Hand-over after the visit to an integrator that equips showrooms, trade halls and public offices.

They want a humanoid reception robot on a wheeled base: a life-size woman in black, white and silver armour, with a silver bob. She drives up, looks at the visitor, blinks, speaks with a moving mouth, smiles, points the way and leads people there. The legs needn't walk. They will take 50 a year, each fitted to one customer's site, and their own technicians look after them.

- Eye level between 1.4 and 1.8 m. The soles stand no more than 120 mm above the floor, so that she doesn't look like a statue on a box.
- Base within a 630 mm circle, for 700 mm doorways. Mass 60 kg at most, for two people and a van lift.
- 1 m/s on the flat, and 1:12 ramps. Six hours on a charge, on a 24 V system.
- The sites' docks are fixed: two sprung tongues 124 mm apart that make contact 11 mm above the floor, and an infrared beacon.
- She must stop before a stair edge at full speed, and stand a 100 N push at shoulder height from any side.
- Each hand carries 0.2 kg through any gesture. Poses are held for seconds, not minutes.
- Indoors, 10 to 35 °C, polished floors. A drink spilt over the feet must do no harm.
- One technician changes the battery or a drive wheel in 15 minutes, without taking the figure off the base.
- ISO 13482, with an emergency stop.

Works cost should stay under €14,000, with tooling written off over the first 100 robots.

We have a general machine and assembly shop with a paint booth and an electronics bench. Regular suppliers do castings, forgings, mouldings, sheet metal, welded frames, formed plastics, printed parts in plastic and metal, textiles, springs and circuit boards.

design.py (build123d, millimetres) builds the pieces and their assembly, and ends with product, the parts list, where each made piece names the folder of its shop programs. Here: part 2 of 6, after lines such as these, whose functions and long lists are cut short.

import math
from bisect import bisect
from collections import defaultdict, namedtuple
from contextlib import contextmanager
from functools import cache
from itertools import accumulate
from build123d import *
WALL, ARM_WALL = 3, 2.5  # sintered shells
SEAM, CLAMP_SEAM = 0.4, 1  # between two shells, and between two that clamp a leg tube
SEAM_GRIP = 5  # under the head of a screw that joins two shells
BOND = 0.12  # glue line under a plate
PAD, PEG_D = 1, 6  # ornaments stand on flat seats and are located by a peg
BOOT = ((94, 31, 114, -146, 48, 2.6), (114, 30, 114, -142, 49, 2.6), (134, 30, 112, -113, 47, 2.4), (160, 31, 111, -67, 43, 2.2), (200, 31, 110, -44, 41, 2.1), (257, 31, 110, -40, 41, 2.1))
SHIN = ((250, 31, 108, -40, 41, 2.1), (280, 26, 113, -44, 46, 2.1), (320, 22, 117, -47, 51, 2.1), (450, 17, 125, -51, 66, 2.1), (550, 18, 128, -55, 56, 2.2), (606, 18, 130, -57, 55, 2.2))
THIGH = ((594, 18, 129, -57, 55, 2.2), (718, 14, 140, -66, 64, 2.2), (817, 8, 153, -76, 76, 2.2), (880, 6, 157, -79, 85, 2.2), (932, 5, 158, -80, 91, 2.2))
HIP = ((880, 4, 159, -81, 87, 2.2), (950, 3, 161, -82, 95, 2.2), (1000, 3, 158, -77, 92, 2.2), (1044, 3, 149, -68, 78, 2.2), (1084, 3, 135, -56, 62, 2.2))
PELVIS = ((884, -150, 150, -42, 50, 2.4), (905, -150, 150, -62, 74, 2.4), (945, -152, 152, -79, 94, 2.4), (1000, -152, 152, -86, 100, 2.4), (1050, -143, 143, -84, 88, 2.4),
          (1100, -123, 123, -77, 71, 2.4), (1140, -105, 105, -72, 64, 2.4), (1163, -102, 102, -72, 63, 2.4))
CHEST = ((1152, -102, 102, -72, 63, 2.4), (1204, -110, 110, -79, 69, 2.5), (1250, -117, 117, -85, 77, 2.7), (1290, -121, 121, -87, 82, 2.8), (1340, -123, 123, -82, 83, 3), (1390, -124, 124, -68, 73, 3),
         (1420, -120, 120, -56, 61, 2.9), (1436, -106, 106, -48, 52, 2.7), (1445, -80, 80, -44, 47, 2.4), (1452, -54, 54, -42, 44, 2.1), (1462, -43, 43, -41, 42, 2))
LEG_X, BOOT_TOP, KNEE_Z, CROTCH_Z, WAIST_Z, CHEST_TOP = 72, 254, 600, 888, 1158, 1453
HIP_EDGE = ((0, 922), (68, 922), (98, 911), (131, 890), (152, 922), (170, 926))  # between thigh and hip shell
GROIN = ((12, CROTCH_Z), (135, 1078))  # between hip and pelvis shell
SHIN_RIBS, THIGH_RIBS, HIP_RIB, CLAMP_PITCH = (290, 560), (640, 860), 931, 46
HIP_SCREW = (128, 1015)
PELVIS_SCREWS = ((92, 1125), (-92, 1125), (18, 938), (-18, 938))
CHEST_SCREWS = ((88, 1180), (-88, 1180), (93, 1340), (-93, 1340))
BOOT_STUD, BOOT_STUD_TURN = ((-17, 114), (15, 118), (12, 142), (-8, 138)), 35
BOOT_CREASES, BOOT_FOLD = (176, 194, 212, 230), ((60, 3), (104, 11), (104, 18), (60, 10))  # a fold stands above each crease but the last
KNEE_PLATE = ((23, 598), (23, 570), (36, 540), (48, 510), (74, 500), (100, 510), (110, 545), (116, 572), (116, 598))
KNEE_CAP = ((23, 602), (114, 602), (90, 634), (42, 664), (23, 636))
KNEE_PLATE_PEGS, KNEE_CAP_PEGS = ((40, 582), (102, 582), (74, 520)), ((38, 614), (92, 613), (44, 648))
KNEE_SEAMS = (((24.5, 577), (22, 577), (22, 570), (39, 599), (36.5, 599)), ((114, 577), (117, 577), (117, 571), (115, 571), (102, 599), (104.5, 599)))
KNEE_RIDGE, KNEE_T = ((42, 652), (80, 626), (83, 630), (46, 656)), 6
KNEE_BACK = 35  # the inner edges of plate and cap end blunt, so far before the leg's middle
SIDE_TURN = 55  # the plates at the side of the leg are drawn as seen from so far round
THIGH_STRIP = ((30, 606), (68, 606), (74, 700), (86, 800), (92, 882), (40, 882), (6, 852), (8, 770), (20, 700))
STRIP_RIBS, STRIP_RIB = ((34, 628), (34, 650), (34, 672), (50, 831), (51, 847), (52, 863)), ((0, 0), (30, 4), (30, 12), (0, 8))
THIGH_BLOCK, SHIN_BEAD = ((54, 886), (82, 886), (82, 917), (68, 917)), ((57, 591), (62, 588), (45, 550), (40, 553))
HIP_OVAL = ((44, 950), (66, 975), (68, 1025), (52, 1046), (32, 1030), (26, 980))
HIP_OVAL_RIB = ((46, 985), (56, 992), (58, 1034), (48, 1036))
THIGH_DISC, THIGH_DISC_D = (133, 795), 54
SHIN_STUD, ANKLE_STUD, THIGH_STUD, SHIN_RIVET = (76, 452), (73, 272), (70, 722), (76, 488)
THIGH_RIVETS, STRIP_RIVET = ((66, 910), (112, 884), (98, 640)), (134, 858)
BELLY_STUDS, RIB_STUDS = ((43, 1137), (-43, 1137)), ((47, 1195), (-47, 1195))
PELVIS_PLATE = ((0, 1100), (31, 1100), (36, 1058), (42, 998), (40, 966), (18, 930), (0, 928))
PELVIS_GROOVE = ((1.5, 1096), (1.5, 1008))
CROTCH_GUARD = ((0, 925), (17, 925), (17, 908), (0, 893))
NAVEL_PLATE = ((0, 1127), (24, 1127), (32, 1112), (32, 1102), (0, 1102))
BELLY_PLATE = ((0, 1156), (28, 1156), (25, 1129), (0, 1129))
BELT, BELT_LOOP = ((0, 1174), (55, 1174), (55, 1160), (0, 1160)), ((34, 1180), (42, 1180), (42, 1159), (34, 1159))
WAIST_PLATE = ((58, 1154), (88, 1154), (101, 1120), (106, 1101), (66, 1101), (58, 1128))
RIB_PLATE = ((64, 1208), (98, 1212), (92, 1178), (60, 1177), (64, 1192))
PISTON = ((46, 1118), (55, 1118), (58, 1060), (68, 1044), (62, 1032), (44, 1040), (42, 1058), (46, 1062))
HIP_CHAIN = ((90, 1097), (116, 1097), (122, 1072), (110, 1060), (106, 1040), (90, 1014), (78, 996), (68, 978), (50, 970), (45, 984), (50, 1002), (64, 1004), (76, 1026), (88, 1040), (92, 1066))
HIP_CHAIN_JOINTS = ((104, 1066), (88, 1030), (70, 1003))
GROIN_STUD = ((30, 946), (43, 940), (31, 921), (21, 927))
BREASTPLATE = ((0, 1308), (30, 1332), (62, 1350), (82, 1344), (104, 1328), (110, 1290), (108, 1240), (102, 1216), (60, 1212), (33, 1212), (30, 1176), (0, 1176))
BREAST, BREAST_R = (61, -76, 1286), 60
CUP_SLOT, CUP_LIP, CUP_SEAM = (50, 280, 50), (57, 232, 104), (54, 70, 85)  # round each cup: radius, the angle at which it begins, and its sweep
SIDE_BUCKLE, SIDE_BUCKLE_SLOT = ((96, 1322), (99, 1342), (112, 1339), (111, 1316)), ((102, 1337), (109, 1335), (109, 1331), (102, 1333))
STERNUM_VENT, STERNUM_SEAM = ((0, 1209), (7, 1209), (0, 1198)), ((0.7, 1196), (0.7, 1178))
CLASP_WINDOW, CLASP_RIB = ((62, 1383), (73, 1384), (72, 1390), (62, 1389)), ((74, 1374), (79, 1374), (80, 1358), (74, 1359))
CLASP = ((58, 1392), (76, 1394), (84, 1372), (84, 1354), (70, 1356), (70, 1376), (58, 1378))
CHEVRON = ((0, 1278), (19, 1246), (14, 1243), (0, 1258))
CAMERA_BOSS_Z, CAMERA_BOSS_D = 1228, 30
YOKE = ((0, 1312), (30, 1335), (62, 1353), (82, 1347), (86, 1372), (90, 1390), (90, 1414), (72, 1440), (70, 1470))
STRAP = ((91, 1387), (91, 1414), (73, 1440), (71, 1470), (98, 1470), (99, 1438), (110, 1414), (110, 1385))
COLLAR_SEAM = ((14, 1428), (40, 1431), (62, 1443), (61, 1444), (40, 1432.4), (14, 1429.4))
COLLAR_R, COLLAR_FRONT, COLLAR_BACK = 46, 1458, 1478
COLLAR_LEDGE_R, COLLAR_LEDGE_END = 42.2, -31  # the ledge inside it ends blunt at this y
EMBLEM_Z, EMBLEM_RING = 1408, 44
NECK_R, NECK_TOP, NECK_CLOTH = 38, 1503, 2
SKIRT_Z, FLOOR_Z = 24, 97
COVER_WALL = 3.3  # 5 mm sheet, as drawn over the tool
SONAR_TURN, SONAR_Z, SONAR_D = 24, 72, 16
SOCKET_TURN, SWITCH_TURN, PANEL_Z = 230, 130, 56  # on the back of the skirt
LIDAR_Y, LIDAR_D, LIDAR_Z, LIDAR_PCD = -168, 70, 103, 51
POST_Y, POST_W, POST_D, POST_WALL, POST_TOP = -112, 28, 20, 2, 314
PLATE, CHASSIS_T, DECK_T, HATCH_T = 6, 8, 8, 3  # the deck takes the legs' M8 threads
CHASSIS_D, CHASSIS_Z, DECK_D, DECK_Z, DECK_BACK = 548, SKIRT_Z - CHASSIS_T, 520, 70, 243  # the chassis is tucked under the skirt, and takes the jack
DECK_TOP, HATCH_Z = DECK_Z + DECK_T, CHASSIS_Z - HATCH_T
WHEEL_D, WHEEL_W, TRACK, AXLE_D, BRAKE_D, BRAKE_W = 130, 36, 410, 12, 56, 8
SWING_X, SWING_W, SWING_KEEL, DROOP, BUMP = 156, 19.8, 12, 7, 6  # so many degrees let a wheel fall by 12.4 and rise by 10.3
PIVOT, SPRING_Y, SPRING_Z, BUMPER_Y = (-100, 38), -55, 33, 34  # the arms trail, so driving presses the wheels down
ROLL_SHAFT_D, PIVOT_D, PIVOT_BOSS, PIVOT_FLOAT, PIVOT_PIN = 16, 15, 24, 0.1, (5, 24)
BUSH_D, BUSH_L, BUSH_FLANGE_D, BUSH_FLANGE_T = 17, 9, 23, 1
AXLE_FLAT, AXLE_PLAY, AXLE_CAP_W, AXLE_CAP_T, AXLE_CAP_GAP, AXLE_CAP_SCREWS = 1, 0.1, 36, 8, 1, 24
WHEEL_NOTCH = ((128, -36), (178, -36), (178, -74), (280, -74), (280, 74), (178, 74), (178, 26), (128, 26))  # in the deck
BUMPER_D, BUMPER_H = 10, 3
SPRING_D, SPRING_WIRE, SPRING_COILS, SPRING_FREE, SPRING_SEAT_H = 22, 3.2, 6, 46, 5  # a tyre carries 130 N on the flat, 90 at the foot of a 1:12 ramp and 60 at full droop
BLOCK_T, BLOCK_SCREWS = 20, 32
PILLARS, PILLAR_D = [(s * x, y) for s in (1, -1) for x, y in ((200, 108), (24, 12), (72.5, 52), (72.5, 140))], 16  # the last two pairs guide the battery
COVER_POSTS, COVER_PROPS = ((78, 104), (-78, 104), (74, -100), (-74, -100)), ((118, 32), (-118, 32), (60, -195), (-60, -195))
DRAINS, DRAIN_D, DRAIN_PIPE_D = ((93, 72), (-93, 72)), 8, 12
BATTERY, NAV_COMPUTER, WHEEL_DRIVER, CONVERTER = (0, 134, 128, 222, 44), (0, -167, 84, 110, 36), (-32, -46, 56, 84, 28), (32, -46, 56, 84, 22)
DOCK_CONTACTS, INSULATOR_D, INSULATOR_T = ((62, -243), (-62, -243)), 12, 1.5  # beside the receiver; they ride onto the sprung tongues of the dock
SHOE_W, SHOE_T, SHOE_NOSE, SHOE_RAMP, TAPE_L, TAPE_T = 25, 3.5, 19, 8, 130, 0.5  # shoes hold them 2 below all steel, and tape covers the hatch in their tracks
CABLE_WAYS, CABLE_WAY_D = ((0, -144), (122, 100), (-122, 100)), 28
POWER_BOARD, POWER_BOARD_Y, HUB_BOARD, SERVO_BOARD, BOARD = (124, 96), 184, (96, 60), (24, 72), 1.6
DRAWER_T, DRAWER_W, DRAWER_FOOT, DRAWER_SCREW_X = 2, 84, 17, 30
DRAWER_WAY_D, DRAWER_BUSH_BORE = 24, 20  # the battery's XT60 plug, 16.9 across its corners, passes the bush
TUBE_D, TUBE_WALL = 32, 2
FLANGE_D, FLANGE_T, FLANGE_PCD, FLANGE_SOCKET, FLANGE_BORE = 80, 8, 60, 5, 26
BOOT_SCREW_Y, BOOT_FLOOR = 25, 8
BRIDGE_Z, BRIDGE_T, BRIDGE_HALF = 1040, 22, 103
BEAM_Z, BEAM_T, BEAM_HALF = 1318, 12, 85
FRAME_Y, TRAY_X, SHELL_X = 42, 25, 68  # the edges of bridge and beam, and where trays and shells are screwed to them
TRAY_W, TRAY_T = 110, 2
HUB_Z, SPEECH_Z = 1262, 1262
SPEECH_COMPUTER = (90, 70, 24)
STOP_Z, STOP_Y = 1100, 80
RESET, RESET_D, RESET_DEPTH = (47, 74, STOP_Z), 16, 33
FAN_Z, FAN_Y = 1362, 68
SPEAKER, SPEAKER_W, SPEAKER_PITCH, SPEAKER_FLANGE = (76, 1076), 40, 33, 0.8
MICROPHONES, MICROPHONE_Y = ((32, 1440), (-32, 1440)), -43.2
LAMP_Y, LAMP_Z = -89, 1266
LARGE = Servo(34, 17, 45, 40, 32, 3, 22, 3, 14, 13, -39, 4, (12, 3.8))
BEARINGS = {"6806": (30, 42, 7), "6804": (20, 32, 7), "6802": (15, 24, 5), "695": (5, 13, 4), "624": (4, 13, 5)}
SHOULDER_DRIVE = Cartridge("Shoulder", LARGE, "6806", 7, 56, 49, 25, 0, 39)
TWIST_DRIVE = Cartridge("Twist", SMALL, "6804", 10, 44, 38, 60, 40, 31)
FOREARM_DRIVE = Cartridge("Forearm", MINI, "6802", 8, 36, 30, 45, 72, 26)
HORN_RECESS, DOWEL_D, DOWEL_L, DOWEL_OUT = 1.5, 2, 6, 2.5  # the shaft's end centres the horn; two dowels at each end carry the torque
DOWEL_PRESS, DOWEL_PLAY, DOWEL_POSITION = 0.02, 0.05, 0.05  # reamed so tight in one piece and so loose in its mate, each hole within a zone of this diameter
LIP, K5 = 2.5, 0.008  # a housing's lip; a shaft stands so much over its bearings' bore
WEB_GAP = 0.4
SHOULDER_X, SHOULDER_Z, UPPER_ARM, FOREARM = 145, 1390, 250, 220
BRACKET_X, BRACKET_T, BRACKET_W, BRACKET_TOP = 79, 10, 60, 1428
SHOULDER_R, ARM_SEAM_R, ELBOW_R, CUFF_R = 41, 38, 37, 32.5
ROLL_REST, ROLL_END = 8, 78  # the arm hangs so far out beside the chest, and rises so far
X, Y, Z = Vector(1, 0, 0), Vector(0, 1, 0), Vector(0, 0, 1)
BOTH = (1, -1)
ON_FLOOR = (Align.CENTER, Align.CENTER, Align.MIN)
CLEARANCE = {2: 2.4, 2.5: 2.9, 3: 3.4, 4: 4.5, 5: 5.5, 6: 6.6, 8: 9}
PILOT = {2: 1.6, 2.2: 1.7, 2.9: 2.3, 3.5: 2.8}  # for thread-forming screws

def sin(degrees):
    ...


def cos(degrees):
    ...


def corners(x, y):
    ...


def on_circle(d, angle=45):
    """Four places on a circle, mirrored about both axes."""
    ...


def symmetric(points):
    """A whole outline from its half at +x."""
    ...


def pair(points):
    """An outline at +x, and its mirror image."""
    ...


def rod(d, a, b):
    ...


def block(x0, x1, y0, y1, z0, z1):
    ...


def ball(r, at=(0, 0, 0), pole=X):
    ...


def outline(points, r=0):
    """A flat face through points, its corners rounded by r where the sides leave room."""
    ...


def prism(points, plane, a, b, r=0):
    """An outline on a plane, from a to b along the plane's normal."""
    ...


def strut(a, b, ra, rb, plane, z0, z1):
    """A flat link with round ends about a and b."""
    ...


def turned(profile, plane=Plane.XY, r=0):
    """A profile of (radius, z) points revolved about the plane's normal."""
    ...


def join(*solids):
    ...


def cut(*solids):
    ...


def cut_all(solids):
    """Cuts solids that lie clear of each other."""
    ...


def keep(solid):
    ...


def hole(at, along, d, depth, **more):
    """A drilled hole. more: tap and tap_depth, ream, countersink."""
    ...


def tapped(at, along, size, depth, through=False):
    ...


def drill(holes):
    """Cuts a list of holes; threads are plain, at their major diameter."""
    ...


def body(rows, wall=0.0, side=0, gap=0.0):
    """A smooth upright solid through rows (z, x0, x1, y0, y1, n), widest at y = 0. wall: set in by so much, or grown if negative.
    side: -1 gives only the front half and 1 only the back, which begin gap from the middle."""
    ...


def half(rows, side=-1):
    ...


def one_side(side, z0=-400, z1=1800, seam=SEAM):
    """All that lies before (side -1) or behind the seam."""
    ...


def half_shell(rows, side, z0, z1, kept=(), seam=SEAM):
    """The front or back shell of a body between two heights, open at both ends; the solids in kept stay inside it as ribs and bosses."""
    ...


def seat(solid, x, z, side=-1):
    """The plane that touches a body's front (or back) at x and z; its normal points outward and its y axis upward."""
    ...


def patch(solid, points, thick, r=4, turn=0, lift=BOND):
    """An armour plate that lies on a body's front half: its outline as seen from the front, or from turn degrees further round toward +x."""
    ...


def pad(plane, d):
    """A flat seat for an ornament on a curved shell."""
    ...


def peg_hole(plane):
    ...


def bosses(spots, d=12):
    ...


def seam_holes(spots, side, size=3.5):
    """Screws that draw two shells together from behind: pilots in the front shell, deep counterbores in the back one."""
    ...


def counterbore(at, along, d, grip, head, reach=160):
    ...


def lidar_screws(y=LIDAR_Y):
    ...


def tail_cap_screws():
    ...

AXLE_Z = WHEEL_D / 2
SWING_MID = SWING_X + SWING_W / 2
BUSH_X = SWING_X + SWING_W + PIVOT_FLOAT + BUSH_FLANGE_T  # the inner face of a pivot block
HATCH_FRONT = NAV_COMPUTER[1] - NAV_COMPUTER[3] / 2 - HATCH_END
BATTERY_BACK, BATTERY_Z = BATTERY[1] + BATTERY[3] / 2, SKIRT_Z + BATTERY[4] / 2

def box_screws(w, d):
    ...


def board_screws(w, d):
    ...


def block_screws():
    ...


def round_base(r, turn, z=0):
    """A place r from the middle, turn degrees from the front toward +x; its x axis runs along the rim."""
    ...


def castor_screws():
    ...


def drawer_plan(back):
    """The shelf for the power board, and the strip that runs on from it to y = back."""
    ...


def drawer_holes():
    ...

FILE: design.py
def make_battery_drawer():
    """A bent Z: its shelf slides on the deck, its web is screwed to the battery, and its foot to the chassis."""
    t, y = DRAWER_T, BATTERY_BACK
    with BuildPart() as drawer:
        with BuildSketch(Plane.YZ):
            with BuildLine():
                FilletPolyline((0, DECK_TOP + t / 2), (y + t / 2, DECK_TOP + t / 2), (y + t / 2, SKIRT_Z + t / 2), (y + 2 * DRAWER_FOOT, SKIRT_Z + t / 2), radius=bend_radius(t) + t / 2)
                offset(amount=t / 2)
            make_face()
        extrude(amount=BATTERY[2], both=True)
        extrude(drawer_plan(y + DRAWER_FOOT), amount=FLOOR_Z, mode=Mode.INTERSECT)
        cut(rod(DRAWER_WAY_D, (0, y, BATTERY_Z), (0, y + t, BATTERY_Z)))
        drill(drawer_holes())
    return drawer.part


def make_drawer_bush():
    """It keeps the battery's leads off the edge of the drawer's web."""
    r, bore = DRAWER_WAY_D / 2 - 0.2, DRAWER_BUSH_BORE / 2
    with BuildPart() as bush:
        join(turned([(bore, -DRAWER_T), (r - 0.4, -DRAWER_T), (r, 0.4 - DRAWER_T), (r, 0), (r + 2.5, 0), (r + 2.5, 2), (bore, 2)]))
        fillet(bush.faces().sort_by(Axis.Z)[-1].inner_wires()[0].edges(), 1.5)
    return bush.part


LEG_WAYS, KEY_HOLE_D = [(s * LEG_X, 0) for s in BOTH], 14


def key_holes():
    """Through these the key reaches the lidar's screws."""
    return [at for at in lidar_screws() if at[1] < LIDAR_Y + 1]


def deck_blank():
    with BuildSketch() as blank:
        Circle(DECK_D / 2)
        with Locations((0, DECK_BACK)):
            Rectangle(DECK_D, DECK_D, align=(Align.CENTER, Align.MIN), mode=Mode.SUBTRACT)
        add([outline(notch, 6) for notch in pair(WHEEL_NOTCH)], mode=Mode.SUBTRACT)
        with Locations(*(round_base(DECK_D / 2, turn) for turn in (SONAR_TURN, -SONAR_TURN, SOCKET_TURN, SWITCH_TURN))):  # for what is mounted in the skirt
            RectangleRounded(24, 36, 6, mode=Mode.SUBTRACT)
        with Locations(*CABLE_WAYS, *LEG_WAYS):
            Circle(CABLE_WAY_D / 2, mode=Mode.SUBTRACT)
        with Locations((0, POST_Y), *key_holes()):
            Circle(KEY_HOLE_D / 2, mode=Mode.SUBTRACT)
        with Locations(*DRAINS):
            Circle(DRAIN_PIPE_D / 2 + 1.5, mode=Mode.SUBTRACT)
    return blank.sketch


def deck_holes():
    spots = [*((s * LEG_X + x, y, 8) for s in BOTH for x, y in on_circle(FLANGE_PCD)), *((x, y, 6) for x, y in castor_screws()), *((s * x, y, 5) for s in BOTH for x, y in ((23, POST_Y), (SWING_MID, SPRING_Y)))]
    plain = [*((x, y, 4) for x, y in (*COVER_POSTS, *COVER_PROPS)), *((x, y, 6) for x, y in (*PILLARS, *block_screws()))]
    return [*(tapped((x, y, DECK_T), -Z, size, DECK_T, True) for x, y, size in spots), *(hole((x, y, DECK_T), -Z, CLEARANCE[size], DECK_T + 1) for x, y, size in plain),
            *(tapped((x, y, DECK_T / 2), -Y, 4, 9) for x, y, _ in tail_cap_screws())]


def make_deck():
    with BuildPart() as deck:
        extrude(deck_blank(), amount=DECK_T)
        drill(deck_holes())
    return deck.part


def make_cable_bush():
    """It lines a way through the deck or the top of a leg tube. Its collar keeps out what runs on the deck, and the cables are tied to its ear."""
    r, collar = CABLE_WAY_D / 2, 4
    with BuildPart() as bush:
        join(turned([(r - 3, -DECK_T), (r - 0.3, -DECK_T), (r - 0.3, 0), (r + 2, 0), (r + 2, collar), (r - 3, collar)], r=0.6))
        join(prism(symmetric([(5, 1), (5, collar + 7)]), Plane.XZ, -r + 0.5, -r + 2.5, 1.5))
        cut(block(-2, 2, r - 4, r, collar + 1.5, collar + 4.5))
    return bush.part


def spacer_holes(d, length, thread, depth=None):
    return [tapped((0, 0, 0), Z, thread, depth), tapped((0, 0, length), -Z, thread, depth)] if depth else [tapped((0, 0, 0), Z, thread, length, True)]


def spacer(d, length, *threads):
    """A round pillar that is tapped at both ends, or right through."""
    with BuildPart() as pillar:
        Cylinder(d / 2, length, align=ON_FLOOR)
        chamfer(pillar.edges().filter_by(GeomType.CIRCLE), 0.5)
        drill(spacer_holes(d, length, *threads))
    return pillar.part


PILLAR = (PILLAR_D, DECK_Z - SKIRT_Z, 6, 13)
COVER_POST = (12, FLOOR_Z - COVER_WALL - DECK_TOP, 4)


def make_pillar():
    return spacer(*PILLAR)


def make_cover_post():
    return spacer(*COVER_POST)


def pivot_block_holes():
    """In the block's own frame: it lies on its side, z along the pivot."""
    ends = [tapped((s * BLOCK_SCREWS / 2, z - PIVOT[1], BLOCK_T / 2), Y * way, 6, 13) for s in BOTH for z, way in ((SKIRT_Z, 1), (DECK_Z, -1))]
    return [hole((0, 0, BLOCK_T), -Z, BUSH_D - 0.25, BLOCK_T + 6, ream=BUSH_D), *ends]


def pivot_block_outline():
    return outline([(-25, SKIRT_Z - PIVOT[1]), (25, SKIRT_Z - PIVOT[1]), (25, DECK_Z - PIVOT[1]), (-25, DECK_Z - PIVOT[1])], 2)


def make_pivot_block():
    with BuildPart() as pivot:
        extrude(pivot_block_outline(), amount=BLOCK_T)
        drill(pivot_block_holes())
    return pivot.part


def bumper_faces():
    """The heights of the swing arm's two stop faces, which meet the bumpers at the ends of its travel."""
    reach, middle = BUMPER_Y + BUMPER_D / 2 - PIVOT[0], PIVOT[1]
    low = middle + (SKIRT_Z + BUMPER_H - middle) * cos(DROOP) + reach * sin(DROOP)
    high = middle + (DECK_Z - BUMPER_H - middle) * cos(BUMP) - reach * sin(BUMP)
    return round(low, 1), round(high, 1)


def swing_arm_outline():
    """In y and z of the robot: the pivot's boss, a dip in which the spring stands, the axle's slot and the tail."""
    (low, high), (y, z), boss, keel = bumper_faces(), PIVOT, PIVOT_BOSS / 2, SPRING_Z - SWING_KEEL
    with BuildSketch() as side:
        add(outline([(y - boss, z + boss), (y - boss, z - boss), (y + 20, z - boss), (y + 28, keel), (-36, keel), (-25, 32), (-25, low), (BUMPER_Y + 10, low), (BUMPER_Y + 10, high), (24, high),
                     (14, AXLE_Z + 14), (-12, AXLE_Z + 14), (-34, 57), (SPRING_Y + 15, SPRING_Z), (SPRING_Y - 15, SPRING_Z), (y + boss, z + boss)], 4.5))
        with Locations((0, AXLE_Z + AXLE_D / 2 - 25)):
            SlotOverall(50, AXLE_D + AXLE_PLAY, rotation=90, mode=Mode.SUBTRACT)
        fillet(side.vertices().sort_by_distance((0, low))[:2], 3)
    return side.sketch


def swing_arm_holes():
    return [hole((*PIVOT, SWING_W), -Z, PIVOT_D - 0.25, SWING_W + 6, ream=PIVOT_D)]


def swing_arm_cross_holes():
    """For the pin, the spring's seat and the axle cap."""
    mid = SWING_W / 2
    return [hole((PIVOT[0], PIVOT[1] + PIVOT_BOSS / 2, mid), -Y, PIVOT_PIN[0], PIVOT_BOSS + 1), tapped((SPRING_Y, SPRING_Z - SWING_KEEL, mid), Y, 5, SWING_KEEL, True),
            *(tapped((s * AXLE_CAP_SCREWS / 2, bumper_faces()[0], mid), Y, 5, 13) for s in BOTH)]


def make_swing_arm():
    with BuildPart() as arm:
        extrude(swing_arm_outline(), amount=SWING_W)
        drill([*swing_arm_holes(), *swing_arm_cross_holes()])
    return arm.part


def axle_cap_foot():
    return bumper_faces()[0] - AXLE_CAP_GAP - AXLE_CAP_T


def axle_cap_outline():
    """A T in y and z of the robot. Its tongue meets the axle's flat while its bar is still clear of the arm."""
    foot, standing = axle_cap_foot(), (Align.CENTER, Align.MIN)
    with BuildSketch() as side:
        with Locations((0, foot)):
            RectangleRounded(AXLE_CAP_W, AXLE_CAP_T, 1, align=standing)
            RectangleRounded(AXLE_D - 2 * AXLE_PLAY, AXLE_Z - AXLE_D / 2 + AXLE_FLAT - foot, 1, align=standing)
        fillet(side.vertices().sort_by_distance((0, foot + AXLE_CAP_T))[:2], 3.2)
    return side.sketch


def axle_cap_holes():
    return [hole((s * AXLE_CAP_SCREWS / 2, axle_cap_foot(), SWING_W / 2), Y, CLEARANCE[5], AXLE_CAP_T + 1) for s in BOTH]


def make_axle_cap():
    with BuildPart() as cap:
        extrude(axle_cap_outline(), amount=SWING_W)
        drill(axle_cap_holes())
    return cap.part


ROLL_SHAFT_END = round(BUSH_X + BUSH_L)
# Half its outside, from the end: arm and bush share one turned seat
ROLL_SHAFT = ((PIVOT_D / 2 - 0.52, ROLL_SHAFT_END), (PIVOT_D / 2 - 0.02, ROLL_SHAFT_END - 0.5), (PIVOT_D / 2 - 0.02, SWING_X), (ROLL_SHAFT_D / 2, SWING_X))


def roll_shaft_holes():
    return [hole((0, PIVOT_D / 2, s * SWING_MID), -Y, PIVOT_PIN[0], PIVOT_D + 1) for s in BOTH]


def make_anti_roll_shaft():
    with BuildPart() as shaft:
        join(turned([(0, ROLL_SHAFT_END), *ROLL_SHAFT, *((r, -z) for r, z in reversed(ROLL_SHAFT)), (0, -ROLL_SHAFT_END)]))
        drill(roll_shaft_holes())
    return shaft.part


def make_wheel_spring():
    with BuildPart() as spring:
        with BuildSketch():
            Circle(SPRING_D / 2)
            Circle(SPRING_D / 2 - SPRING_WIRE, mode=Mode.SUBTRACT)
        extrude(amount=DECK_Z - SPRING_Z)
    return spring.part


SPRING_SEAT_R = SPRING_D / 2 - SPRING_WIRE - 0.2
SPRING_SEAT = ((CLEARANCE[5] / 2, 0), (SPRING_SEAT_R - 0.5, 0), (SPRING_SEAT_R, 0.5), (SPRING_SEAT_R, 1), (6, SPRING_SEAT_H), (CLEARANCE[5] / 2, SPRING_SEAT_H))


def make_spring_seat():
    """One stands in each end of a wheel's spring."""
    return round_piece(SPRING_SEAT)


def bend_radius(t):
    return t if t < 3 else 1.25 * t


def u_section(inner, t, leg):
    """A bent U in x and z, its web's outside on z = 0."""
    half_out, r = inner / 2 + t, bend_radius(t)
    with BuildSketch(Plane.XZ) as section:
        with Locations((0, leg)):
            RectangleRounded(2 * half_out, 2 * leg, r + t)
            RectangleRounded(inner, 2 * leg - 2 * t, r, mode=Mode.SUBTRACT)
        with Locations((0, 2 * leg)):
            Rectangle(3 * half_out, 2 * leg, mode=Mode.SUBTRACT)
    return section.sketch


def on_side(holes, side):
    return [h for h in holes if not side or h["at"][0] * side > 0]


def bracket(b, holes, side=0):
    """A bent U, or with side the angle at +x or -x of a pair."""
    with BuildPart() as bent:
        extrude(u_section(b.inner, b.t, b.leg + b.half * b.round), amount=b.half, both=True)
        if b.round:
            keep(strut((0, -30), (0, b.leg), b.half, b.half, Plane.YZ, -b.inner, b.inner))
        if b.web:
            extrude(web_outline(b), amount=b.t)
        if side:
            keep(block(side * WEB_GAP / 2, side * b.inner, -50, 50, -1, 150))
            Cylinder(b.bore / 2, b.t, align=ON_FLOOR, mode=Mode.SUBTRACT)
        drill(on_side(holes, side))
    return bent.part


def web_outline(b):
    """Where a bracket's web runs on past its legs; it stays clear of the bends."""
    w = b.inner / 2 - bend_radius(b.t) - 0.5
    rear = min(8, b.web[1] - b.half - 0.5)
    with BuildSketch() as web:
        add(outline([(-w, b.web[0]), (w, b.web[0]), (w, 0), (-w, 0)]))
        add(outline([(-w, 0), (w, 0), (w, b.web[1]), (-w, b.web[1])]))
        fillet(web.vertices().group_by(Axis.Y)[0], 9)
        fillet(web.vertices().group_by(Axis.Y)[-1], rear)
    return web.sketch


CONTACT = ((0, -20), (2, -20), (2.5, -19.5), (2.5, 0), (9, 0), (9, 0.5), (7, 1.5), (0, 1.5))
CONTACT_THREAD = (5, 12)


def make_dock_contact():
    with BuildPart() as contact:
        join(turned(CONTACT))
    return contact.part


def insulator_spigot():
    r, depth = INSULATOR_D / 2 - 0.2, CHASSIS_T / 2 - 0.2
    return [(CLEARANCE[5] / 2, -depth), (r - 0.5, -depth), (r, 0.5 - depth), (r, 0)]


def make_contact_insulator():
    """It keeps a dock contact's stud and nut off the top of the chassis."""
    return round_piece([*insulator_spigot(), (11, 0), (11, INSULATOR_T), (CLEARANCE[5] / 2, INSULATOR_T)])


def make_contact_shoe():
    """It lies under the chassis with its heel at the hatch, and its nose leads the dock's tongue down to the contact."""
    heel = HATCH_FRONT - DOCK_CONTACTS[0][1] - 0.5
    with BuildPart() as shoe:
        join(prism([(-SHOE_NOSE, 0), (-SHOE_NOSE, -1), (SHOE_RAMP - SHOE_NOSE, -SHOE_T), (heel, -SHOE_T), (heel, 0)], Plane.YZ, -SHOE_W / 2, SHOE_W / 2))
        join(turned([*insulator_spigot(), (CLEARANCE[5] / 2, 0)], -Plane.XY))
        drill([hole((0, 0, 0), -Z, CLEARANCE[5], SHOE_T + 1)])
    return shoe.part


def board(size, screws, d):
    with BuildPart() as pcb:
        with BuildSketch():
            RectangleRounded(*size, 2)
            with Locations(*screws):
                Circle(d / 2, mode=Mode.SUBTRACT)
        extrude(amount=BOARD)
    return pcb.part


# The boards' plugs, from their middles
POWER_PLUGS = {"battery": (0, 34), "charge": (-53, 26), "switch": (46, 6), "logic": (46, -6), "wheels": (-24, -37), "servos": (-8, -37), "edge": (6.5, -38), "control": (22, -38), "stop": (42, -38)}
HUB_PLUGS = {"supply": (-18, -21), "left arm": (-32, 20), "left shoulder": (-16, 20), "head": (0, 20), "right shoulder": (16, 20), "right arm": (32, 20), "computer": (41, -4)}
SERVO_BOARD_PLUG = 25
SERVO_BOARD_SCREWS = ((0, SERVO_BOARD[1] / 2 - 4), (0, 4 - SERVO_BOARD[1] / 2))


def make_power_board():
    return board(POWER_BOARD, board_screws(*POWER_BOARD), 3.2)


def make_hub_board():
    return board(HUB_BOARD, board_screws(*HUB_BOARD), 3.2)


def make_servo_board():
    return board(SERVO_BOARD, SERVO_BOARD_SCREWS, 2.7)


# ---------------------------------------------------------------- frame

BRIDGE_TOP, BEAM_TOP = BRIDGE_Z + BRIDGE_T, BEAM_Z + BEAM_T
LEG_Z = DECK_TOP + FLANGE_T - FLANGE_SOCKET
LEG_L, SPINE_L = BRIDGE_TOP - LEG_Z, BEAM_Z - BRIDGE_TOP - 2 * (FLANGE_T - FLANGE_SOCKET)
CLAMP_GAP, CAP_Y = 0.5, 24
FLANGE = ((FLANGE_BORE / 2, 0), (FLANGE_D / 2 - 0.5, 0), (FLANGE_D / 2, 0.5), (FLANGE_D / 2, FLANGE_T - 0.5), (FLANGE_D / 2 - 0.5, FLANGE_T), (TUBE_D / 2 + 0.6, FLANGE_T), (TUBE_D / 2 + 0.1, FLANGE_T - 0.5),
          (TUBE_D / 2 + 0.1, FLANGE_T - FLANGE_SOCKET), (FLANGE_BORE / 2, FLANGE_T - FLANGE_SOCKET))


def tube(length):
    with BuildPart() as pipe:
        with BuildSketch():
            Circle(TUBE_D / 2)
            Circle(TUBE_D / 2 - TUBE_WALL, mode=Mode.SUBTRACT)
        extrude(amount=length)
    return pipe.part


def make_leg_tube():
    return tube(LEG_L)


def make_spine_tube():
    return tube(SPINE_L)


def flange_holes():
    return [*(hole((x, y, FLANGE_T), -Z, CLEARANCE[8], FLANGE_T + 1) for x, y in on_circle(FLANGE_PCD)), *(tapped((0, s * BOOT_SCREW_Y, FLANGE_T), -Z, 4, FLANGE_T, True) for s in BOTH)]


def make_tube_flange():
    with BuildPart() as flange:
        join(turned(FLANGE))
        drill(flange_holes())
    return flange.part


def bridge_outline():
    with BuildSketch() as plan:
        add(outline(symmetric([(32, -FRAME_Y), (32, CLAMP_GAP), (BRIDGE_HALF, CLAMP_GAP), (BRIDGE_HALF, 20), (80, FRAME_Y)]), 6.5))
        with Locations(*((s * LEG_X, 0) for s in BOTH)):
            Circle(TUBE_D / 2, mode=Mode.SUBTRACT)
    return plan.sketch


def edge_holes(z):
    """For the two board trays and the back shell, in the edges of bridge and beam."""
    return [*(tapped((x, y, z), -Y * y / FRAME_Y, 4, 10) for x, y in corners(TRAY_X, FRAME_Y)), *(tapped((s * SHELL_X, FRAME_Y, z), -Y, 4, 10) for s in BOTH)]


def bridge_holes():
    return [tapped((x, y, BRIDGE_T), -Z, 8, BRIDGE_T, True) for x, y in on_circle(FLANGE_PCD)]


def bridge_edge_holes():
    return [*edge_holes(BRIDGE_T / 2), *(tapped((s * x, CLAMP_GAP, z), Y, 6, 14) for s in BOTH for x, z in clamp_screws([BRIDGE_T / 2]))]


def make_pelvis_bridge():
    with BuildPart() as bridge:
        extrude(bridge_outline(), amount=BRIDGE_T)
        drill([*bridge_holes(), *bridge_edge_holes()])
    return bridge.part


def clamp_cap_outline():
    with BuildSketch() as plan:
        add(outline([(-30, -CLAMP_GAP), (-30, -CAP_Y), (30, -CAP_Y), (30, -CLAMP_GAP)], 2))
        Circle(TUBE_D / 2, mode=Mode.SUBTRACT)
    return plan.sketch


def clamp_cap_holes():
    return [hole((s * CLAMP_PITCH / 2, -CAP_Y, BRIDGE_T / 2), Y, CLEARANCE[6], CAP_Y + 1) for s in BOTH]


def make_clamp_cap():
    with BuildPart() as cap:
        extrude(clamp_cap_outline(), amount=BRIDGE_T)
        drill(clamp_cap_holes())
    return cap.part


BRACKET_MID, BRACKET_FOOT, BRACKET_HEAD = BRACKET_X - BRACKET_T / 2, 24, 16  # the bracket's middle plane, and its screws below and above


def beam_outline():
    return outline(symmetric([(BEAM_HALF, -FRAME_Y), (BEAM_HALF, FRAME_Y)]), 8)


def beam_holes():
    return [*(tapped((x, y, BEAM_T), -Z, 8, BEAM_T, True) for x, y in on_circle(FLANGE_PCD)), *(hole((x, y, BEAM_T), -Z, CLEARANCE[5], BEAM_T + 1) for x, y in corners(BRACKET_MID, BRACKET_FOOT)),
            *(hole((s * 52, y, BEAM_T), -Z, 16, BEAM_T + 1) for s in BOTH for y in (-28, 28))]


def make_shoulder_beam():
    with BuildPart() as beam:
        extrude(beam_outline(), amount=BEAM_T)
        drill([*beam_holes(), *edge_holes(BEAM_T / 2)])
    return beam.part


TRAY_LOW, TRAY_HIGH = BRIDGE_Z + BRIDGE_T / 2, BEAM_Z + BEAM_T / 2


def tray_blank(holes, windows):
    """A board tray, in x and z of the robot."""
    with BuildSketch() as blank:
        add(outline(symmetric([(TRAY_W / 2, TRAY_LOW - 8), (TRAY_W / 2, TRAY_HIGH + 6)]), 6))
        for x, z, d in (*holes, *((s * TRAY_X, z, CLEARANCE[4]) for s in BOTH for z in (TRAY_LOW, TRAY_HIGH))):
            with Locations((x, z)):
                Circle(d / 2, mode=Mode.SUBTRACT)
        for x, z, w, h in windows:
            with Locations((x, z)):
                RectangleRounded(w, h, 6, mode=Mode.SUBTRACT)
    return blank.sketch


def front_tray_blank():
    return tray_blank([(x, SPEECH_Z + z, CLEARANCE[4]) for x, z in box_screws(*SPEECH_COMPUTER[:2])], [(0, 1146, 84, 130)])


def rear_tray_blank():
    return tray_blank([(x, HUB_Z + z, 4.2) for x, z in board_screws(*HUB_BOARD)], [(0, STOP_Z, 50, 50), (0, 1180, 84, 70), (TRAY_W / 2, STOP_Z, 32, 24)])


def make_front_tray():
    with BuildPart() as tray:
        extrude(front_tray_blank(), amount=TRAY_T)
    return tray.part


def make_rear_tray():
    with BuildPart() as tray:
        extrude(rear_tray_blank(), amount=TRAY_T)
    return tray.part


# ---------------------------------------------------------------- legs

def clamp_screws(ribs):
    return [(LEG_X + s * CLAMP_PITCH / 2, z) for z in ribs for s in BOTH]

def leg_shell(rows, side, z0, z1, ribs, more=(), kept=()):
    """Half a leg cover, whose ribs clamp the leg tube."""
    screws = [*clamp_screws(ribs), *more]
    shell = half_shell(rows, side, z0, z1, [*(block(0, 200, -150, 150, z - 2, z + 2) for z in ribs), *bosses(screws), *kept], CLAMP_SEAM)
    return shell.cut(rod(TUBE_D, (LEG_X, 0, z0 - 1), (LEG_X, 0, z1 + 1))).cut(*seam_holes(screws, side))


def beyond_groin(gap, side=1, reach=400):
    """All that lies on the hip's side of the groin line, from gap to reach away from it."""
    a, b = (Vector(p) for p in GROIN)
    way = (b - a).normalized()
    out = Vector(way.Y, -way.X)
    points = [a - way * 400 + out * gap, b + way * 60 + out * gap, b + way * 60 + out * reach, a - way * 400 + out * reach]
    return prism([(side * p.X, p.Y) for p in points], Plane.XZ, -200, 200)


def from_hip_edge(way):
    return prism([*((x, z + way * SEAM) for x, z in HIP_EDGE), (170, 900 + way * 400), (0, 900 + way * 400)], Plane.XZ, -200, 200)


@cache
def make_left_boot():
    with BuildPart() as boot:
        join(body(BOOT) & block(0, 200, -200, 200, FLOOR_Z, BOOT_TOP))
        folds = [seat(body(BOOT), LEG_X, z) for z in BOOT_CREASES]
        cut_all(rod(14, f.from_local_coords((-40, -8, 5.7)), f.from_local_coords((40, 8, 5.7))) for f in folds)  # creases over the instep
        join(*(patch(body(BOOT), [(x, z + v) for x, v in BOOT_FOLD], 2.6, 3.4, lift=-1) for z in BOOT_CREASES[:-1]))
        cut(body(BOOT, WALL))
        join(body(BOOT, WALL / 2) & block(0, 200, -34, 34, FLOOR_Z + 0.3, FLOOR_Z + BOOT_FLOOR))
        join(*(rod(10, (LEG_X, s * BOOT_SCREW_Y, DECK_TOP + FLANGE_T), (LEG_X, s * BOOT_SCREW_Y, FLOOR_Z + 2)) for s in BOTH))  # feet that stand on the leg's flange
        cut(rod(TUBE_D + 0.6, (LEG_X, 0, 0), (LEG_X, 0, 120)))
        cut_all(rod(CLEARANCE[4], (LEG_X, s * BOOT_SCREW_Y, 0), (LEG_X, s * BOOT_SCREW_Y, 120)) for s in BOTH)
    return boot.part


def boot_stud(way):
    u = (LEG_X + way * 28) * cos(BOOT_STUD_TURN) - way * 66 * sin(BOOT_STUD_TURN)
    with BuildPart() as stud:
        join(patch(body(BOOT), [(u + way * x, z) for x, z in BOOT_STUD], 4, 8, way * BOOT_STUD_TURN))
    return stud.part


@cache
def make_left_outer_boot_stud():
    return boot_stud(1)


@cache
def make_left_inner_boot_stud():
    return boot_stud(-1)


def pegs(rows, spots, d=PEG_D, out=4, depth=5):
    """The pegs that carry a plate on a front shell; wider and longer, their sockets and bosses."""
    return [rod(d, p - Y * out, p + Y * depth) for x, z in spots for p in [seat(half(rows), x, z).origin]]


def rivet(plane):
    return turned([(0, -1), (3, -1), (3, 0.8), (1.5, 2), (0, 2)], plane)


@cache
def make_left_shin_front():
    seats = [seat(half(SHIN), *at) for at in (SHIN_STUD, ANKLE_STUD)]
    with BuildPart() as shin:
        join(leg_shell(SHIN, -1, BOOT_TOP + SEAM, KNEE_Z - SEAM / 2, SHIN_RIBS, kept=pegs(SHIN, KNEE_PLATE_PEGS, 2 * PEG_D, 10, 9)))
        join(*(pad(s, 26) for s in seats), rivet(seat(half(SHIN), *SHIN_RIVET)), patch(half(SHIN), SHIN_BEAD, 3, 2, SIDE_TURN, lift=-1))
        cut_all([*(peg_hole(s) for s in seats), *pegs(SHIN, KNEE_PLATE_PEGS, PEG_D + 0.5, 10)])
    return shin.part


@cache
def make_left_shin_back():
    with BuildPart() as shin:
        join(leg_shell(SHIN, 1, BOOT_TOP + SEAM, KNEE_Z - SEAM / 2, SHIN_RIBS))
    return shin.part


def thigh(side, kept=()):
    return leg_shell(THIGH, side, KNEE_Z + SEAM / 2, 930, THIGH_RIBS, kept=kept) & from_hip_edge(-1) & beyond_groin(SEAM)


@cache
def make_left_thigh_front():
    stud = seat(half(THIGH), *THIGH_STUD)
    with BuildPart() as shell:
        join(thigh(-1, pegs(THIGH, KNEE_CAP_PEGS, 2 * PEG_D, 10, 9)), pad(stud, 26))
        join(*(rivet(seat(half(THIGH), *at)) for at in THIGH_RIVETS), patch(half(THIGH), THIGH_BLOCK, 6, 3, SIDE_TURN, lift=-1))
        cut_all([peg_hole(stud), *pegs(THIGH, KNEE_CAP_PEGS, PEG_D + 0.5, 10)])
    return shell.part


@cache
def make_left_thigh_back():
    with BuildPart() as shell:
        join(thigh(1))
    return shell.part


def hip(side):
    with BuildPart() as shell:
        join(leg_shell(HIP, side, 885, 1082, [HIP_RIB], [HIP_SCREW], [beyond_groin(-200, reach=SEAM + WALL)]))
        keep(from_hip_edge(1))
        keep(beyond_groin(SEAM))
    return shell.part


@cache
def make_left_hip_front():
    return hip(-1)


@cache
def make_left_hip_back():
    return hip(1)


def wrap(rows, points, thick, r, start=0):
    """A plate of even thickness that wraps round a body, from y = -start forward."""
    return (body(rows, -thick) & prism(points, Plane.XZ, start, 200, r)).cut(body(rows, -BOND))


def armour(rows, points, thick=3.5, r=4, turn=0, raised=(), grooves=()):
    """A plate on a body's front, with raised and grooved outlines on it."""
    with BuildPart() as plate:
        join(patch(half(rows), points, thick, r, turn))
        for rib in raised:
            join(patch(half(rows), rib, thick + 1, 3, turn, lift=1))
        for groove in grooves:
            cut(patch(half(rows), groove, 3, 1, turn, lift=thick - 1.2))
    return plate.part


@cache
def make_left_knee_plate():
    with BuildPart() as plate:
        join(wrap(SHIN, KNEE_PLATE, KNEE_T, 16, KNEE_BACK), *pegs(SHIN, KNEE_PLATE_PEGS))
        cut_all(prism(seam, Plane.XZ, 0, 100).cut(body(SHIN, 1.0 - KNEE_T)) for seam in KNEE_SEAMS)
    return plate.part


@cache
def make_left_knee_cap():
    with BuildPart() as cap:
        join(wrap(THIGH, KNEE_CAP, KNEE_T, 8, KNEE_BACK), patch(half(THIGH), KNEE_RIDGE, KNEE_T + 1, 3, lift=2), *pegs(THIGH, KNEE_CAP_PEGS))
    return cap.part


def thigh_disc_seat():
    return seat(half(THIGH), *THIGH_DISC).offset(3.4)


@cache
def make_left_thigh_strip():
    disc = thigh_disc_seat()
    with BuildPart() as strip:
        join(armour(THIGH, THIGH_STRIP, 3, 12, SIDE_TURN, raised=[[(x + u, z + v) for u, v in STRIP_RIB] for x, z in STRIP_RIBS]))
        join(rod(36, disc.offset(-3.2).origin, disc.offset(PAD).origin), rivet(seat(half(THIGH), *STRIP_RIVET).offset(3)))
        cut(peg_hole(disc))
    return strip.part


@cache
def make_left_hip_oval():
    return armour(HIP, HIP_OVAL, 4, 18, SIDE_TURN, raised=[HIP_OVAL_RIB])


def boss_profile(r, high):
    """An ornament's section: peg, rim, a ring-shaped hollow and a button."""
    return [(0, -3), (PEG_D / 2, -3), (PEG_D / 2, 0), (r, 0), (r, 0.6 * high), (0.86 * r, high), (0.68 * r, high), (0.58 * r, 0.45 * high), (0.36 * r, 0.45 * high), (0.26 * r, high), (0, high)]


def make_drop_stud():
    with BuildPart() as stud:
        join(turned(boss_profile(17, 8), r=0.8))
        join(prism([(-11, 12), (11, 12), (0, 28)], Plane.XY, 0, 4.5, 2))
    return stud.part


def make_round_stud():
    with BuildPart() as stud:
        join(turned(boss_profile(12, 6), r=0.6))
    return stud.part


def make_thigh_disc():
    r = THIGH_DISC_D / 2
    with BuildPart() as disc:
        join(turned([(0, -3), (PEG_D / 2, -3), (PEG_D / 2, 0), (r, 0), (r, 5), (r - 3, 6), (r - 4, 12), (r - 10, 15), (r - 12, 13.5), (0, 14.5)], r=1))
    return disc.part


# ---------------------------------------------------------------- trunk

def frame_mounts(z):
    """Two bosses that reach from a back shell to the frame's edge, and their screw holes."""
    spots = [(s * SHELL_X, FRAME_Y, z) for s in BOTH]
    return [rod(14, p, Vector(p) + Y * 100) for p in spots], [counterbore(Vector(p) - Y, Y, CLEARANCE[4], SEAM_GRIP + 1, 8.5) for p in spots]


def speaker_seat(side):
    return seat(half(PELVIS), side * SPEAKER[0], SPEAKER[1]).offset(-12)


def speaker_screws():
    return corners(SPEAKER_PITCH / 2, SPEAKER_PITCH / 2)


def pelvis(side, kept):
    walls = [beyond_groin(-SEAM - WALL, s) for s in BOTH]
    shell = half_shell(PELVIS, side, CROTCH_Z, WAIST_Z - SEAM / 2, [*walls, block(-60, 60, -150, 150, 870, CROTCH_Z + WALL), *bosses(PELVIS_SCREWS), *kept])
    for s in BOTH:
        shell = shell.cut(beyond_groin(-SEAM, s)).cut(rod(TUBE_D + 1, (s * LEG_X, 0, 900), (s * LEG_X, 0, BRIDGE_Z)))
    return shell.cut(*seam_holes(PELVIS_SCREWS, side))


def make_pelvis_front():
    studs, speakers = [seat(half(PELVIS), *at) for at in BELLY_STUDS], [speaker_seat(s) for s in BOTH]
    mount = [turned([(17.5, 2), (19.5, 2), (19.5, 16), (17.5, 16)]), *(rod(6.2, (x, y, SPEAKER_FLANGE), (x, y, 16)) for x, y in speaker_screws())]  # a ring that meets the gasket, and four bosses
    with BuildPart() as shell:
        join(pelvis(-1, [s * solid for s in speakers for solid in mount]))
        cut_all(s * rod(PILOT[2.9], (x, y, 0), (x, y, 7.2)) for s in speakers for x, y in speaker_screws())
        join(*(pad(s, 20) for s in studs))
        cut_all(peg_hole(s) for s in studs)
        cut_all(s * rod(3, (6 * cos(a) * (a < 360), 6 * sin(a), 0), (6 * cos(a) * (a < 360), 6 * sin(a), 16)) for s in speakers for a in range(0, 361, 60))  # speaker grilles
    return shell.part


def make_pelvis_back():
    mounts, holes = frame_mounts(BRIDGE_Z + BRIDGE_T / 2)
    stop, reset = Plane((0, STOP_Y, STOP_Z), z_dir=Y), Plane(RESET, z_dir=Y)
    with BuildPart() as shell:
        join(pelvis(1, mounts))
        cut_all(holes)
        join(turned([(0, -18), (30, -18), (30, -2), (28, 0), (0, 0)], stop))  # seat of the stop button
        cut(counterbore(stop.offset(1).origin, -Y, 22.3, WALL + 1, 52, 30))
        join(turned([(0, -16), (15.5, -16), (15.5, -2), (13.5, 0), (0, 0)], reset))  # and of the reset button
        cut(counterbore(reset.offset(1).origin, -Y, RESET_D + 0.3, WALL + 1, 26, 30))
        cut_all(prism([(-30, z), (30, z), (30, z + 4), (-30, z + 4)], Plane.XZ, -120, -60, 1.9) for z in range(975, 1016, 10))  # air inlet
    return shell.part


def arm_room(side, wall=0):
    """What the arm sweeps beside the chest as the shoulder pitches."""
    x = SHOULDER_X - SHOULDER_R / cos(ROLL_REST) - 1.6 - wall
    return turned([(0, x), (300, x + 300 * sin(ROLL_REST) / cos(ROLL_REST)), (300, 300), (0, 300)], Plane((0, 0, SHOULDER_Z), x_dir=Z, z_dir=X * side))


def chest(side, kept=()):
    shell = half_shell(CHEST, side, WAIST_Z + SEAM / 2, CHEST_TOP, [*(arm_room(s, WALL) for s in BOTH), *bosses(CHEST_SCREWS), *kept])
    for tool in (arm_room(1), arm_room(-1), rod(SHOULDER_DRIVE.d + 4, (-150, 0, SHOULDER_Z), (150, 0, SHOULDER_Z))):
        shell = shell.cut(tool)
    return shell.cut(*seam_holes(CHEST_SCREWS, side))


def microphone_holes(d):
    return [rod(d, (x, -80, z), (x, -20, z)) for x, z in MICROPHONES]


def make_chest_front():
    studs = [seat(half(CHEST), *at) for at in RIB_STUDS]
    with BuildPart() as shell:
        join(chest(-1))
        join(*(pad(s, 20) for s in studs))
        cut_all([*(peg_hole(s) for s in studs), *microphone_holes(6.4), rod(8, (0, -120, CAMERA_BOSS_Z), (0, -60, CAMERA_BOSS_Z)), rod(5, (0, -120, LAMP_Z), (0, -60, LAMP_Z))])
    return shell.part


def make_chest_back():
    mounts, holes = frame_mounts(BEAM_Z + BEAM_T / 2)
    fan = [(x, FAN_Y, FAN_Z + z) for x, z in corners(16, 16)]
    with BuildPart() as shell:
        join(chest(1, [*mounts, *(rod(7, p, Vector(p) + Y * 40) for p in fan)]))
        cut_all([*holes, *(rod(PILOT[2.9], Vector(p) - Y, Vector(p) + Y * 6.5) for p in fan)])
        cut_all(prism([(-11, z), (11, z), (11, z + 3), (-11, z + 3)], Plane.XZ, -120, -FAN_Y, 1.4) for z in range(FAN_Z - 16, FAN_Z + 15, 6))  # air outlet
    return shell.part


def make_pelvis_plate():
    return armour(PELVIS, symmetric(PELVIS_PLATE), 4, 8, grooves=[symmetric(PELVIS_GROOVE)])


def make_crotch_guard():
    return armour(PELVIS, symmetric(CROTCH_GUARD), 5)


def make_navel_plate():
    return armour(PELVIS, symmetric(NAVEL_PLATE), 6)


def make_belly_plate():
    return armour(PELVIS, symmetric(BELLY_PLATE), 4, grooves=[symmetric(((1, 1153), (1, 1132)))])


def make_belt():
    return armour(CHEST, symmetric(BELT), 7, 2, raised=pair(BELT_LOOP))


@cache
def make_left_waist_plate():
    return armour(PELVIS, WAIST_PLATE, 4, 6, raised=[((66, 1150), (76, 1150), (74, 1126), (68, 1128))])


@cache
def make_left_rib_plate():
    return armour(CHEST, RIB_PLATE, 4, 5, grooves=[((70, z), (89, z + 1), (89, z + 4), (70, z + 3)) for z in (1184, 1196)])


@cache
def make_left_piston():
    return armour(PELVIS, PISTON, 6, 3)


@cache
def make_left_hip_chain():
    with BuildPart() as chain:
        join(patch(half(PELVIS), HIP_CHAIN, 7, 5))
        cut_all(patch(half(PELVIS), [(x - 22, z + 8), (x + 22, z - 10), (x + 22, z - 7), (x - 22, z + 11)], 5, 0, lift=4) for x, z in HIP_CHAIN_JOINTS)
    return chain.part


@cache
def make_left_groin_stud():
    return armour(PELVIS, GROIN_STUD, 6, 3)


def camera_seat():
    return Plane.XZ.offset(100).shift_origin((0, -100, CAMERA_BOSS_Z))


def round_cups(arc, d):
    """A bead of diameter d that lies half sunk in each cup."""
    r, start, sweep = arc
    at = Vector(r, 0, math.sqrt(BREAST_R**2 - r**2))
    bead = Solid.revolve(Face(Wire.make_circle(d / 2, Plane(at, x_dir=-at, z_dir=Y))), sweep, Axis.Z)
    left = Plane(BREAST, X, -Y) * bead.rotate(Axis.Z, start)
    return [left, left.mirror(Plane.YZ)]


def make_breastplate():
    domes = [(s * BREAST[0], *BREAST[1:]) for s in BOTH]
    front = camera_seat()
    with BuildPart() as plate:
        join(body(CHEST, -4.0) & prism(symmetric(BREASTPLATE), Plane.XZ, 20, 200, 5))
        join(*(ball(BREAST_R, at, Y) for at in domes))
        join(turned([(0, -18), (CAMERA_BOSS_D / 2 + 2, -18), (CAMERA_BOSS_D / 2, -2), (CAMERA_BOSS_D / 2 - 2, 0), (0, 0)], front))
        join(*round_cups(CUP_LIP, 4.5), *(prism(buckle, Plane.XZ, 40, 74, 3) for buckle in pair(SIDE_BUCKLE)))
        cut_all(ball(BREAST_R - WALL, at, Y) for at in domes)
        cut(body(CHEST, -BOND))
        cut_all([*round_cups(CUP_SLOT, 9), *round_cups(CUP_SEAM, 2.4), *(prism(slot, Plane.XZ, 70, 75, 1) for slot in pair(SIDE_BUCKLE_SLOT)), prism(symmetric(STERNUM_VENT), Plane.XZ, 60, 100, 1),
                 patch(half(CHEST), symmetric(STERNUM_SEAM), 3, 0.5, lift=2.8)])
        cut(counterbore(front.offset(-30).origin, -Y, 8, 20, 14.2, 40), rod(5, (0, -120, LAMP_Z), (0, -60, LAMP_Z)))
    return plate.part


def make_chevron():
    """The light guide of the status lamp."""
    with BuildPart() as lens:
        join(prism(symmetric(CHEVRON), Plane.XZ, 80, 99, 1.5))
        cut(body(CHEST, -4.0 - BOND))
        cut_all(ball(BREAST_R + BOND, (s * BREAST[0], *BREAST[1:]), Y) for s in BOTH)
    return lens.part


def yoke_half(side):
    """Each half is bonded to its own chest shell, and comes off with it."""
    with BuildPart() as yoke:
        join(body(CHEST, -3.0) & prism(symmetric(YOKE), Plane.XZ, -200, 200, 4))
        cut(block(-200, 200, 0, 200, 1200, FAN_Z + 26))
        join(turned([(0, 1440), (COLLAR_R + 1, 1440), (COLLAR_R - 1, COLLAR_BACK), (0, COLLAR_BACK)]).rotate(Axis.Z, 90))
        cut(body(CHEST, -BOND), rod(2 * NECK_R + 0.3, (0, 0, 1430), (0, 0, 1500)))
        cut(prism([(-70, COLLAR_FRONT - 2), (-44, COLLAR_FRONT), (0, COLLAR_BACK - 2), (30, COLLAR_BACK + 2), (30, 1500), (-70, 1500)], Plane.YZ, -80, 80, 30))
        cut_all([*microphone_holes(2), *(ball(BREAST_R + 0.4, (s * BREAST[0], *BREAST[1:]), Y) for s in BOTH)])
        keep(one_side(side))
        if side < 0:
            cut_all(on_yoke(seam, 2, 0, -1) for seam in pair(COLLAR_SEAM))
            cut(block(-0.6, 0.6, -COLLAR_R + 1, -60, 1447, COLLAR_BACK))  # where the collar closes
            cut(rod(2 * COLLAR_LEDGE_R, (0, 0, CHEST[-1][0] - 1), (0, 0, COLLAR_BACK)) & block(-60, 60, COLLAR_LEDGE_END, -60, CHEST_TOP, COLLAR_BACK))
    return yoke.part


def make_yoke_front():
    return yoke_half(-1)


def make_yoke_back():
    return yoke_half(1)


def strap_half(side):
    with BuildPart() as strap:
        join(wrap(CHEST, STRAP, 2.5, 3, -200))
        cut(arm_room(1))
        keep(one_side(side))
    return strap.part


@cache
def make_left_strap_front():
    return strap_half(-1)


@cache
def make_left_strap_back():
    return strap_half(1)


def on_yoke(points, thick, r=2, lift=BOND):
    return patch(body(CHEST, -3.0) & block(-200, 200, -200, -1, 1300, 1470), points, thick, r, lift=lift)


@cache
def make_left_clasp():
    with BuildPart() as clasp:
        join(on_yoke(CLASP, 4), on_yoke(CLASP_RIB, 4, lift=2))
        cut(prism(CLASP_WINDOW, Plane.XZ, 0, 120, 1))
    return clasp.part


def make_zip_pull():
    """A slider with a ring and two tags, below the collar."""
    with BuildPart() as pull:
        join(on_yoke([(-24, 1364), (24, 1364), (24, 1436), (-24, 1436)], 2.5, 0))
        with BuildSketch(Plane.XZ):
            with Locations((0, EMBLEM_Z)):
                Circle(EMBLEM_RING / 2)
                Circle(EMBLEM_RING / 2 - 3, mode=Mode.SUBTRACT)
            with Locations((0, EMBLEM_Z + 23)):
                Rectangle(22, 9)
            with Locations(*((s * 12, EMBLEM_Z - 26) for s in BOTH)):
                RectangleRounded(19, 32, 2)
                RectangleRounded(7, 14, 2, mode=Mode.SUBTRACT)
        extrude(amount=120, mode=Mode.INTERSECT, clean=False)
    return pull.part


def make_neck_sleeve():
    with BuildPart() as sleeve:
        with BuildSketch():
            Circle(NECK_R)
            Circle(NECK_R - NECK_CLOTH, mode=Mode.SUBTRACT)
        extrude(amount=NECK_TOP - CHEST_TOP)
    return sleeve.part


# ---------------------------------------------------------------- drives with bearings
# A drive's frame: the front of the servo's horn lies on z = 0, the servo's output points to +z and its long end to -y.

def servo_mounts(servo):
    return [(s * servo.mount_x, servo.mount_y) for s in BOTH]


def horn_screws(servo):
    return on_circle(servo.pcd)


def housing_screws(drive):
    return on_circle(drive.pcd, drive.angle)


def opposite(d, angle=0):
    """Two places on a circle."""
    return [(s * d / 2 * cos(angle), s * d / 2 * sin(angle)) for s in BOTH]


def dowel_holes(spots, z, along, depth=None):
    """Blind holes into which dowels are pressed; with depth, those that slide over them."""
    return [hole((x, y, z), along, DOWEL_D - 0.1, depth or DOWEL_L - DOWEL_OUT + 1.5, ream=DOWEL_D + (DOWEL_PLAY if depth else -DOWEL_PRESS)) for x, y in spots]


def bearing_span(drive):
    return 2 * BEARINGS[drive.bearing][2] + drive.gap


def housing_profile(drive):
    seat_r, r, depth = BEARINGS[drive.bearing][1] / 2, drive.d / 2, bearing_span(drive)
    return [(seat_r + 0.5, 0), (r - 0.5, 0), (r, 0.5), (r, depth + LIP - 1), (r - 1, depth + LIP), (seat_r - 2, depth + LIP), (seat_r - 2, depth), (seat_r, depth), (seat_r, 0.5)]


def housing_holes(drive):
    return [*(tapped((x, y, 0), Z, 3, 9) for x, y in housing_screws(drive)), *dowel_holes(opposite(drive.pcd, drive.dowel_angle), 0, Z)]


def spacer_profile(drive, inner=False):
    """Between the bearings' outer rings, or between their inner ones, where it keeps the press's force off the balls."""
    bore, d, _ = BEARINGS[drive.bearing]
    r0, r1 = (bore / 2 + 0.1, bore / 2 + 1.4) if inner else (d / 2 - 2, d / 2 - 0.05)
    return [(r0, 0), (r1 - 0.3, 0), (r1, 0.3), (r1, drive.gap - 0.3), (r1 - 0.3, drive.gap), (r0, drive.gap)]


def shaft_profile(drive):
    r, collar, bore, span = (BEARINGS[drive.bearing][0] + K5) / 2, drive.servo.horn / 2 + 0.25, drive.servo.bore / 2, bearing_span(drive)
    end = 0.1 - HORN_RECESS  # short of the recess's floor, so that the horn's rim clamps the inner rings
    return [(bore, end), (r - 0.4, end), (r, end + 0.4), (r, span), (collar, span), (collar, drive.shaft - 0.4), (collar - 0.4, drive.shaft), (bore, drive.shaft)]


CAP_SCREW_X = 112  # where the shoulder cap is screwed to its shaft


def shaft_holes(drive):
    spots = opposite(drive.servo.pcd)
    holes = [*(hole((x, y, drive.shaft), -Z, drive.servo.screw + 0.2, drive.shaft + HORN_RECESS + 0.5) for x, y in horn_screws(drive.servo)),
             *dowel_holes(spots, -HORN_RECESS, Z, DOWEL_OUT + 1.5), *dowel_holes(spots, drive.shaft, -Z)]
    return holes + [tapped((0, drive.servo.horn / 2 + 0.25, CAP_SCREW_X - BRACKET_X), -Y, 3, 9.5, True)] * (drive == SHOULDER_DRIVE)


def round_piece(profile, holes=()):
    with BuildPart() as piece:
        with BuildSketch(Plane.XZ):
            Polygon(*profile, align=None)
        revolve(axis=Axis.Z)
        drill(holes)
    return piece.part


def make_shoulder_housing():
    return round_piece(housing_profile(SHOULDER_DRIVE), housing_holes(SHOULDER_DRIVE))


def make_shoulder_spacer():
    return round_piece(spacer_profile(SHOULDER_DRIVE))


def make_shoulder_inner_spacer():
    return round_piece(spacer_profile(SHOULDER_DRIVE, True))


def make_shoulder_shaft():
    return round_piece(shaft_profile(SHOULDER_DRIVE), shaft_holes(SHOULDER_DRIVE))


def make_twist_housing():
    return round_piece(housing_profile(TWIST_DRIVE), housing_holes(TWIST_DRIVE))


def make_twist_spacer():
    return round_piece(spacer_profile(TWIST_DRIVE))


def make_twist_inner_spacer():
    return round_piece(spacer_profile(TWIST_DRIVE, True))


def make_twist_shaft():
    return round_piece(shaft_profile(TWIST_DRIVE), shaft_holes(TWIST_DRIVE))


def make_forearm_housing():
    return round_piece(housing_profile(FOREARM_DRIVE), housing_holes(FOREARM_DRIVE))


def make_forearm_spacer():
    return round_piece(spacer_profile(FOREARM_DRIVE))


def make_forearm_inner_spacer():
    return round_piece(spacer_profile(FOREARM_DRIVE, True))


def make_forearm_shaft():
    return round_piece(shaft_profile(FOREARM_DRIVE), shaft_holes(FOREARM_DRIVE))


def plate_holes(drive, t):
    """In the plate between servo and housing, seen from the servo, which lies on z = t; the housing's screws are countersunk under it."""
    servo = drive.servo
    return [hole((0, 0, t), -Z, servo.horn + 2, t + 1), *(hole((x, y, t), -Z, CLEARANCE[servo.mount], t + 1) for x, y in servo_mounts(servo)),
            *(hole((x, y, t), -Z, CLEARANCE[3], t + 1, countersink=6.9) for x, y in housing_screws(drive)), *dowel_holes(opposite(drive.pcd, -drive.dowel_angle), t, -Z, t + 2)]


def shoulder_bracket_outline():
    return outline(symmetric([(BRACKET_W / 2, BEAM_TOP - SHOULDER_Z), (BRACKET_W / 2, BRACKET_TOP - SHOULDER_Z - 10), (BRACKET_W / 2 - 8, BRACKET_TOP - SHOULDER_Z)]), 2)


def servo_pocket():
    return outline(symmetric([(LARGE.w / 2 + 1.2, -LARGE.far - 0.6), (LARGE.w / 2 + 1.2, LARGE.near + 1.2)]), 4)


def bracket_bore():
    return Face(Wire.make_circle(LARGE.horn / 2 + 2))
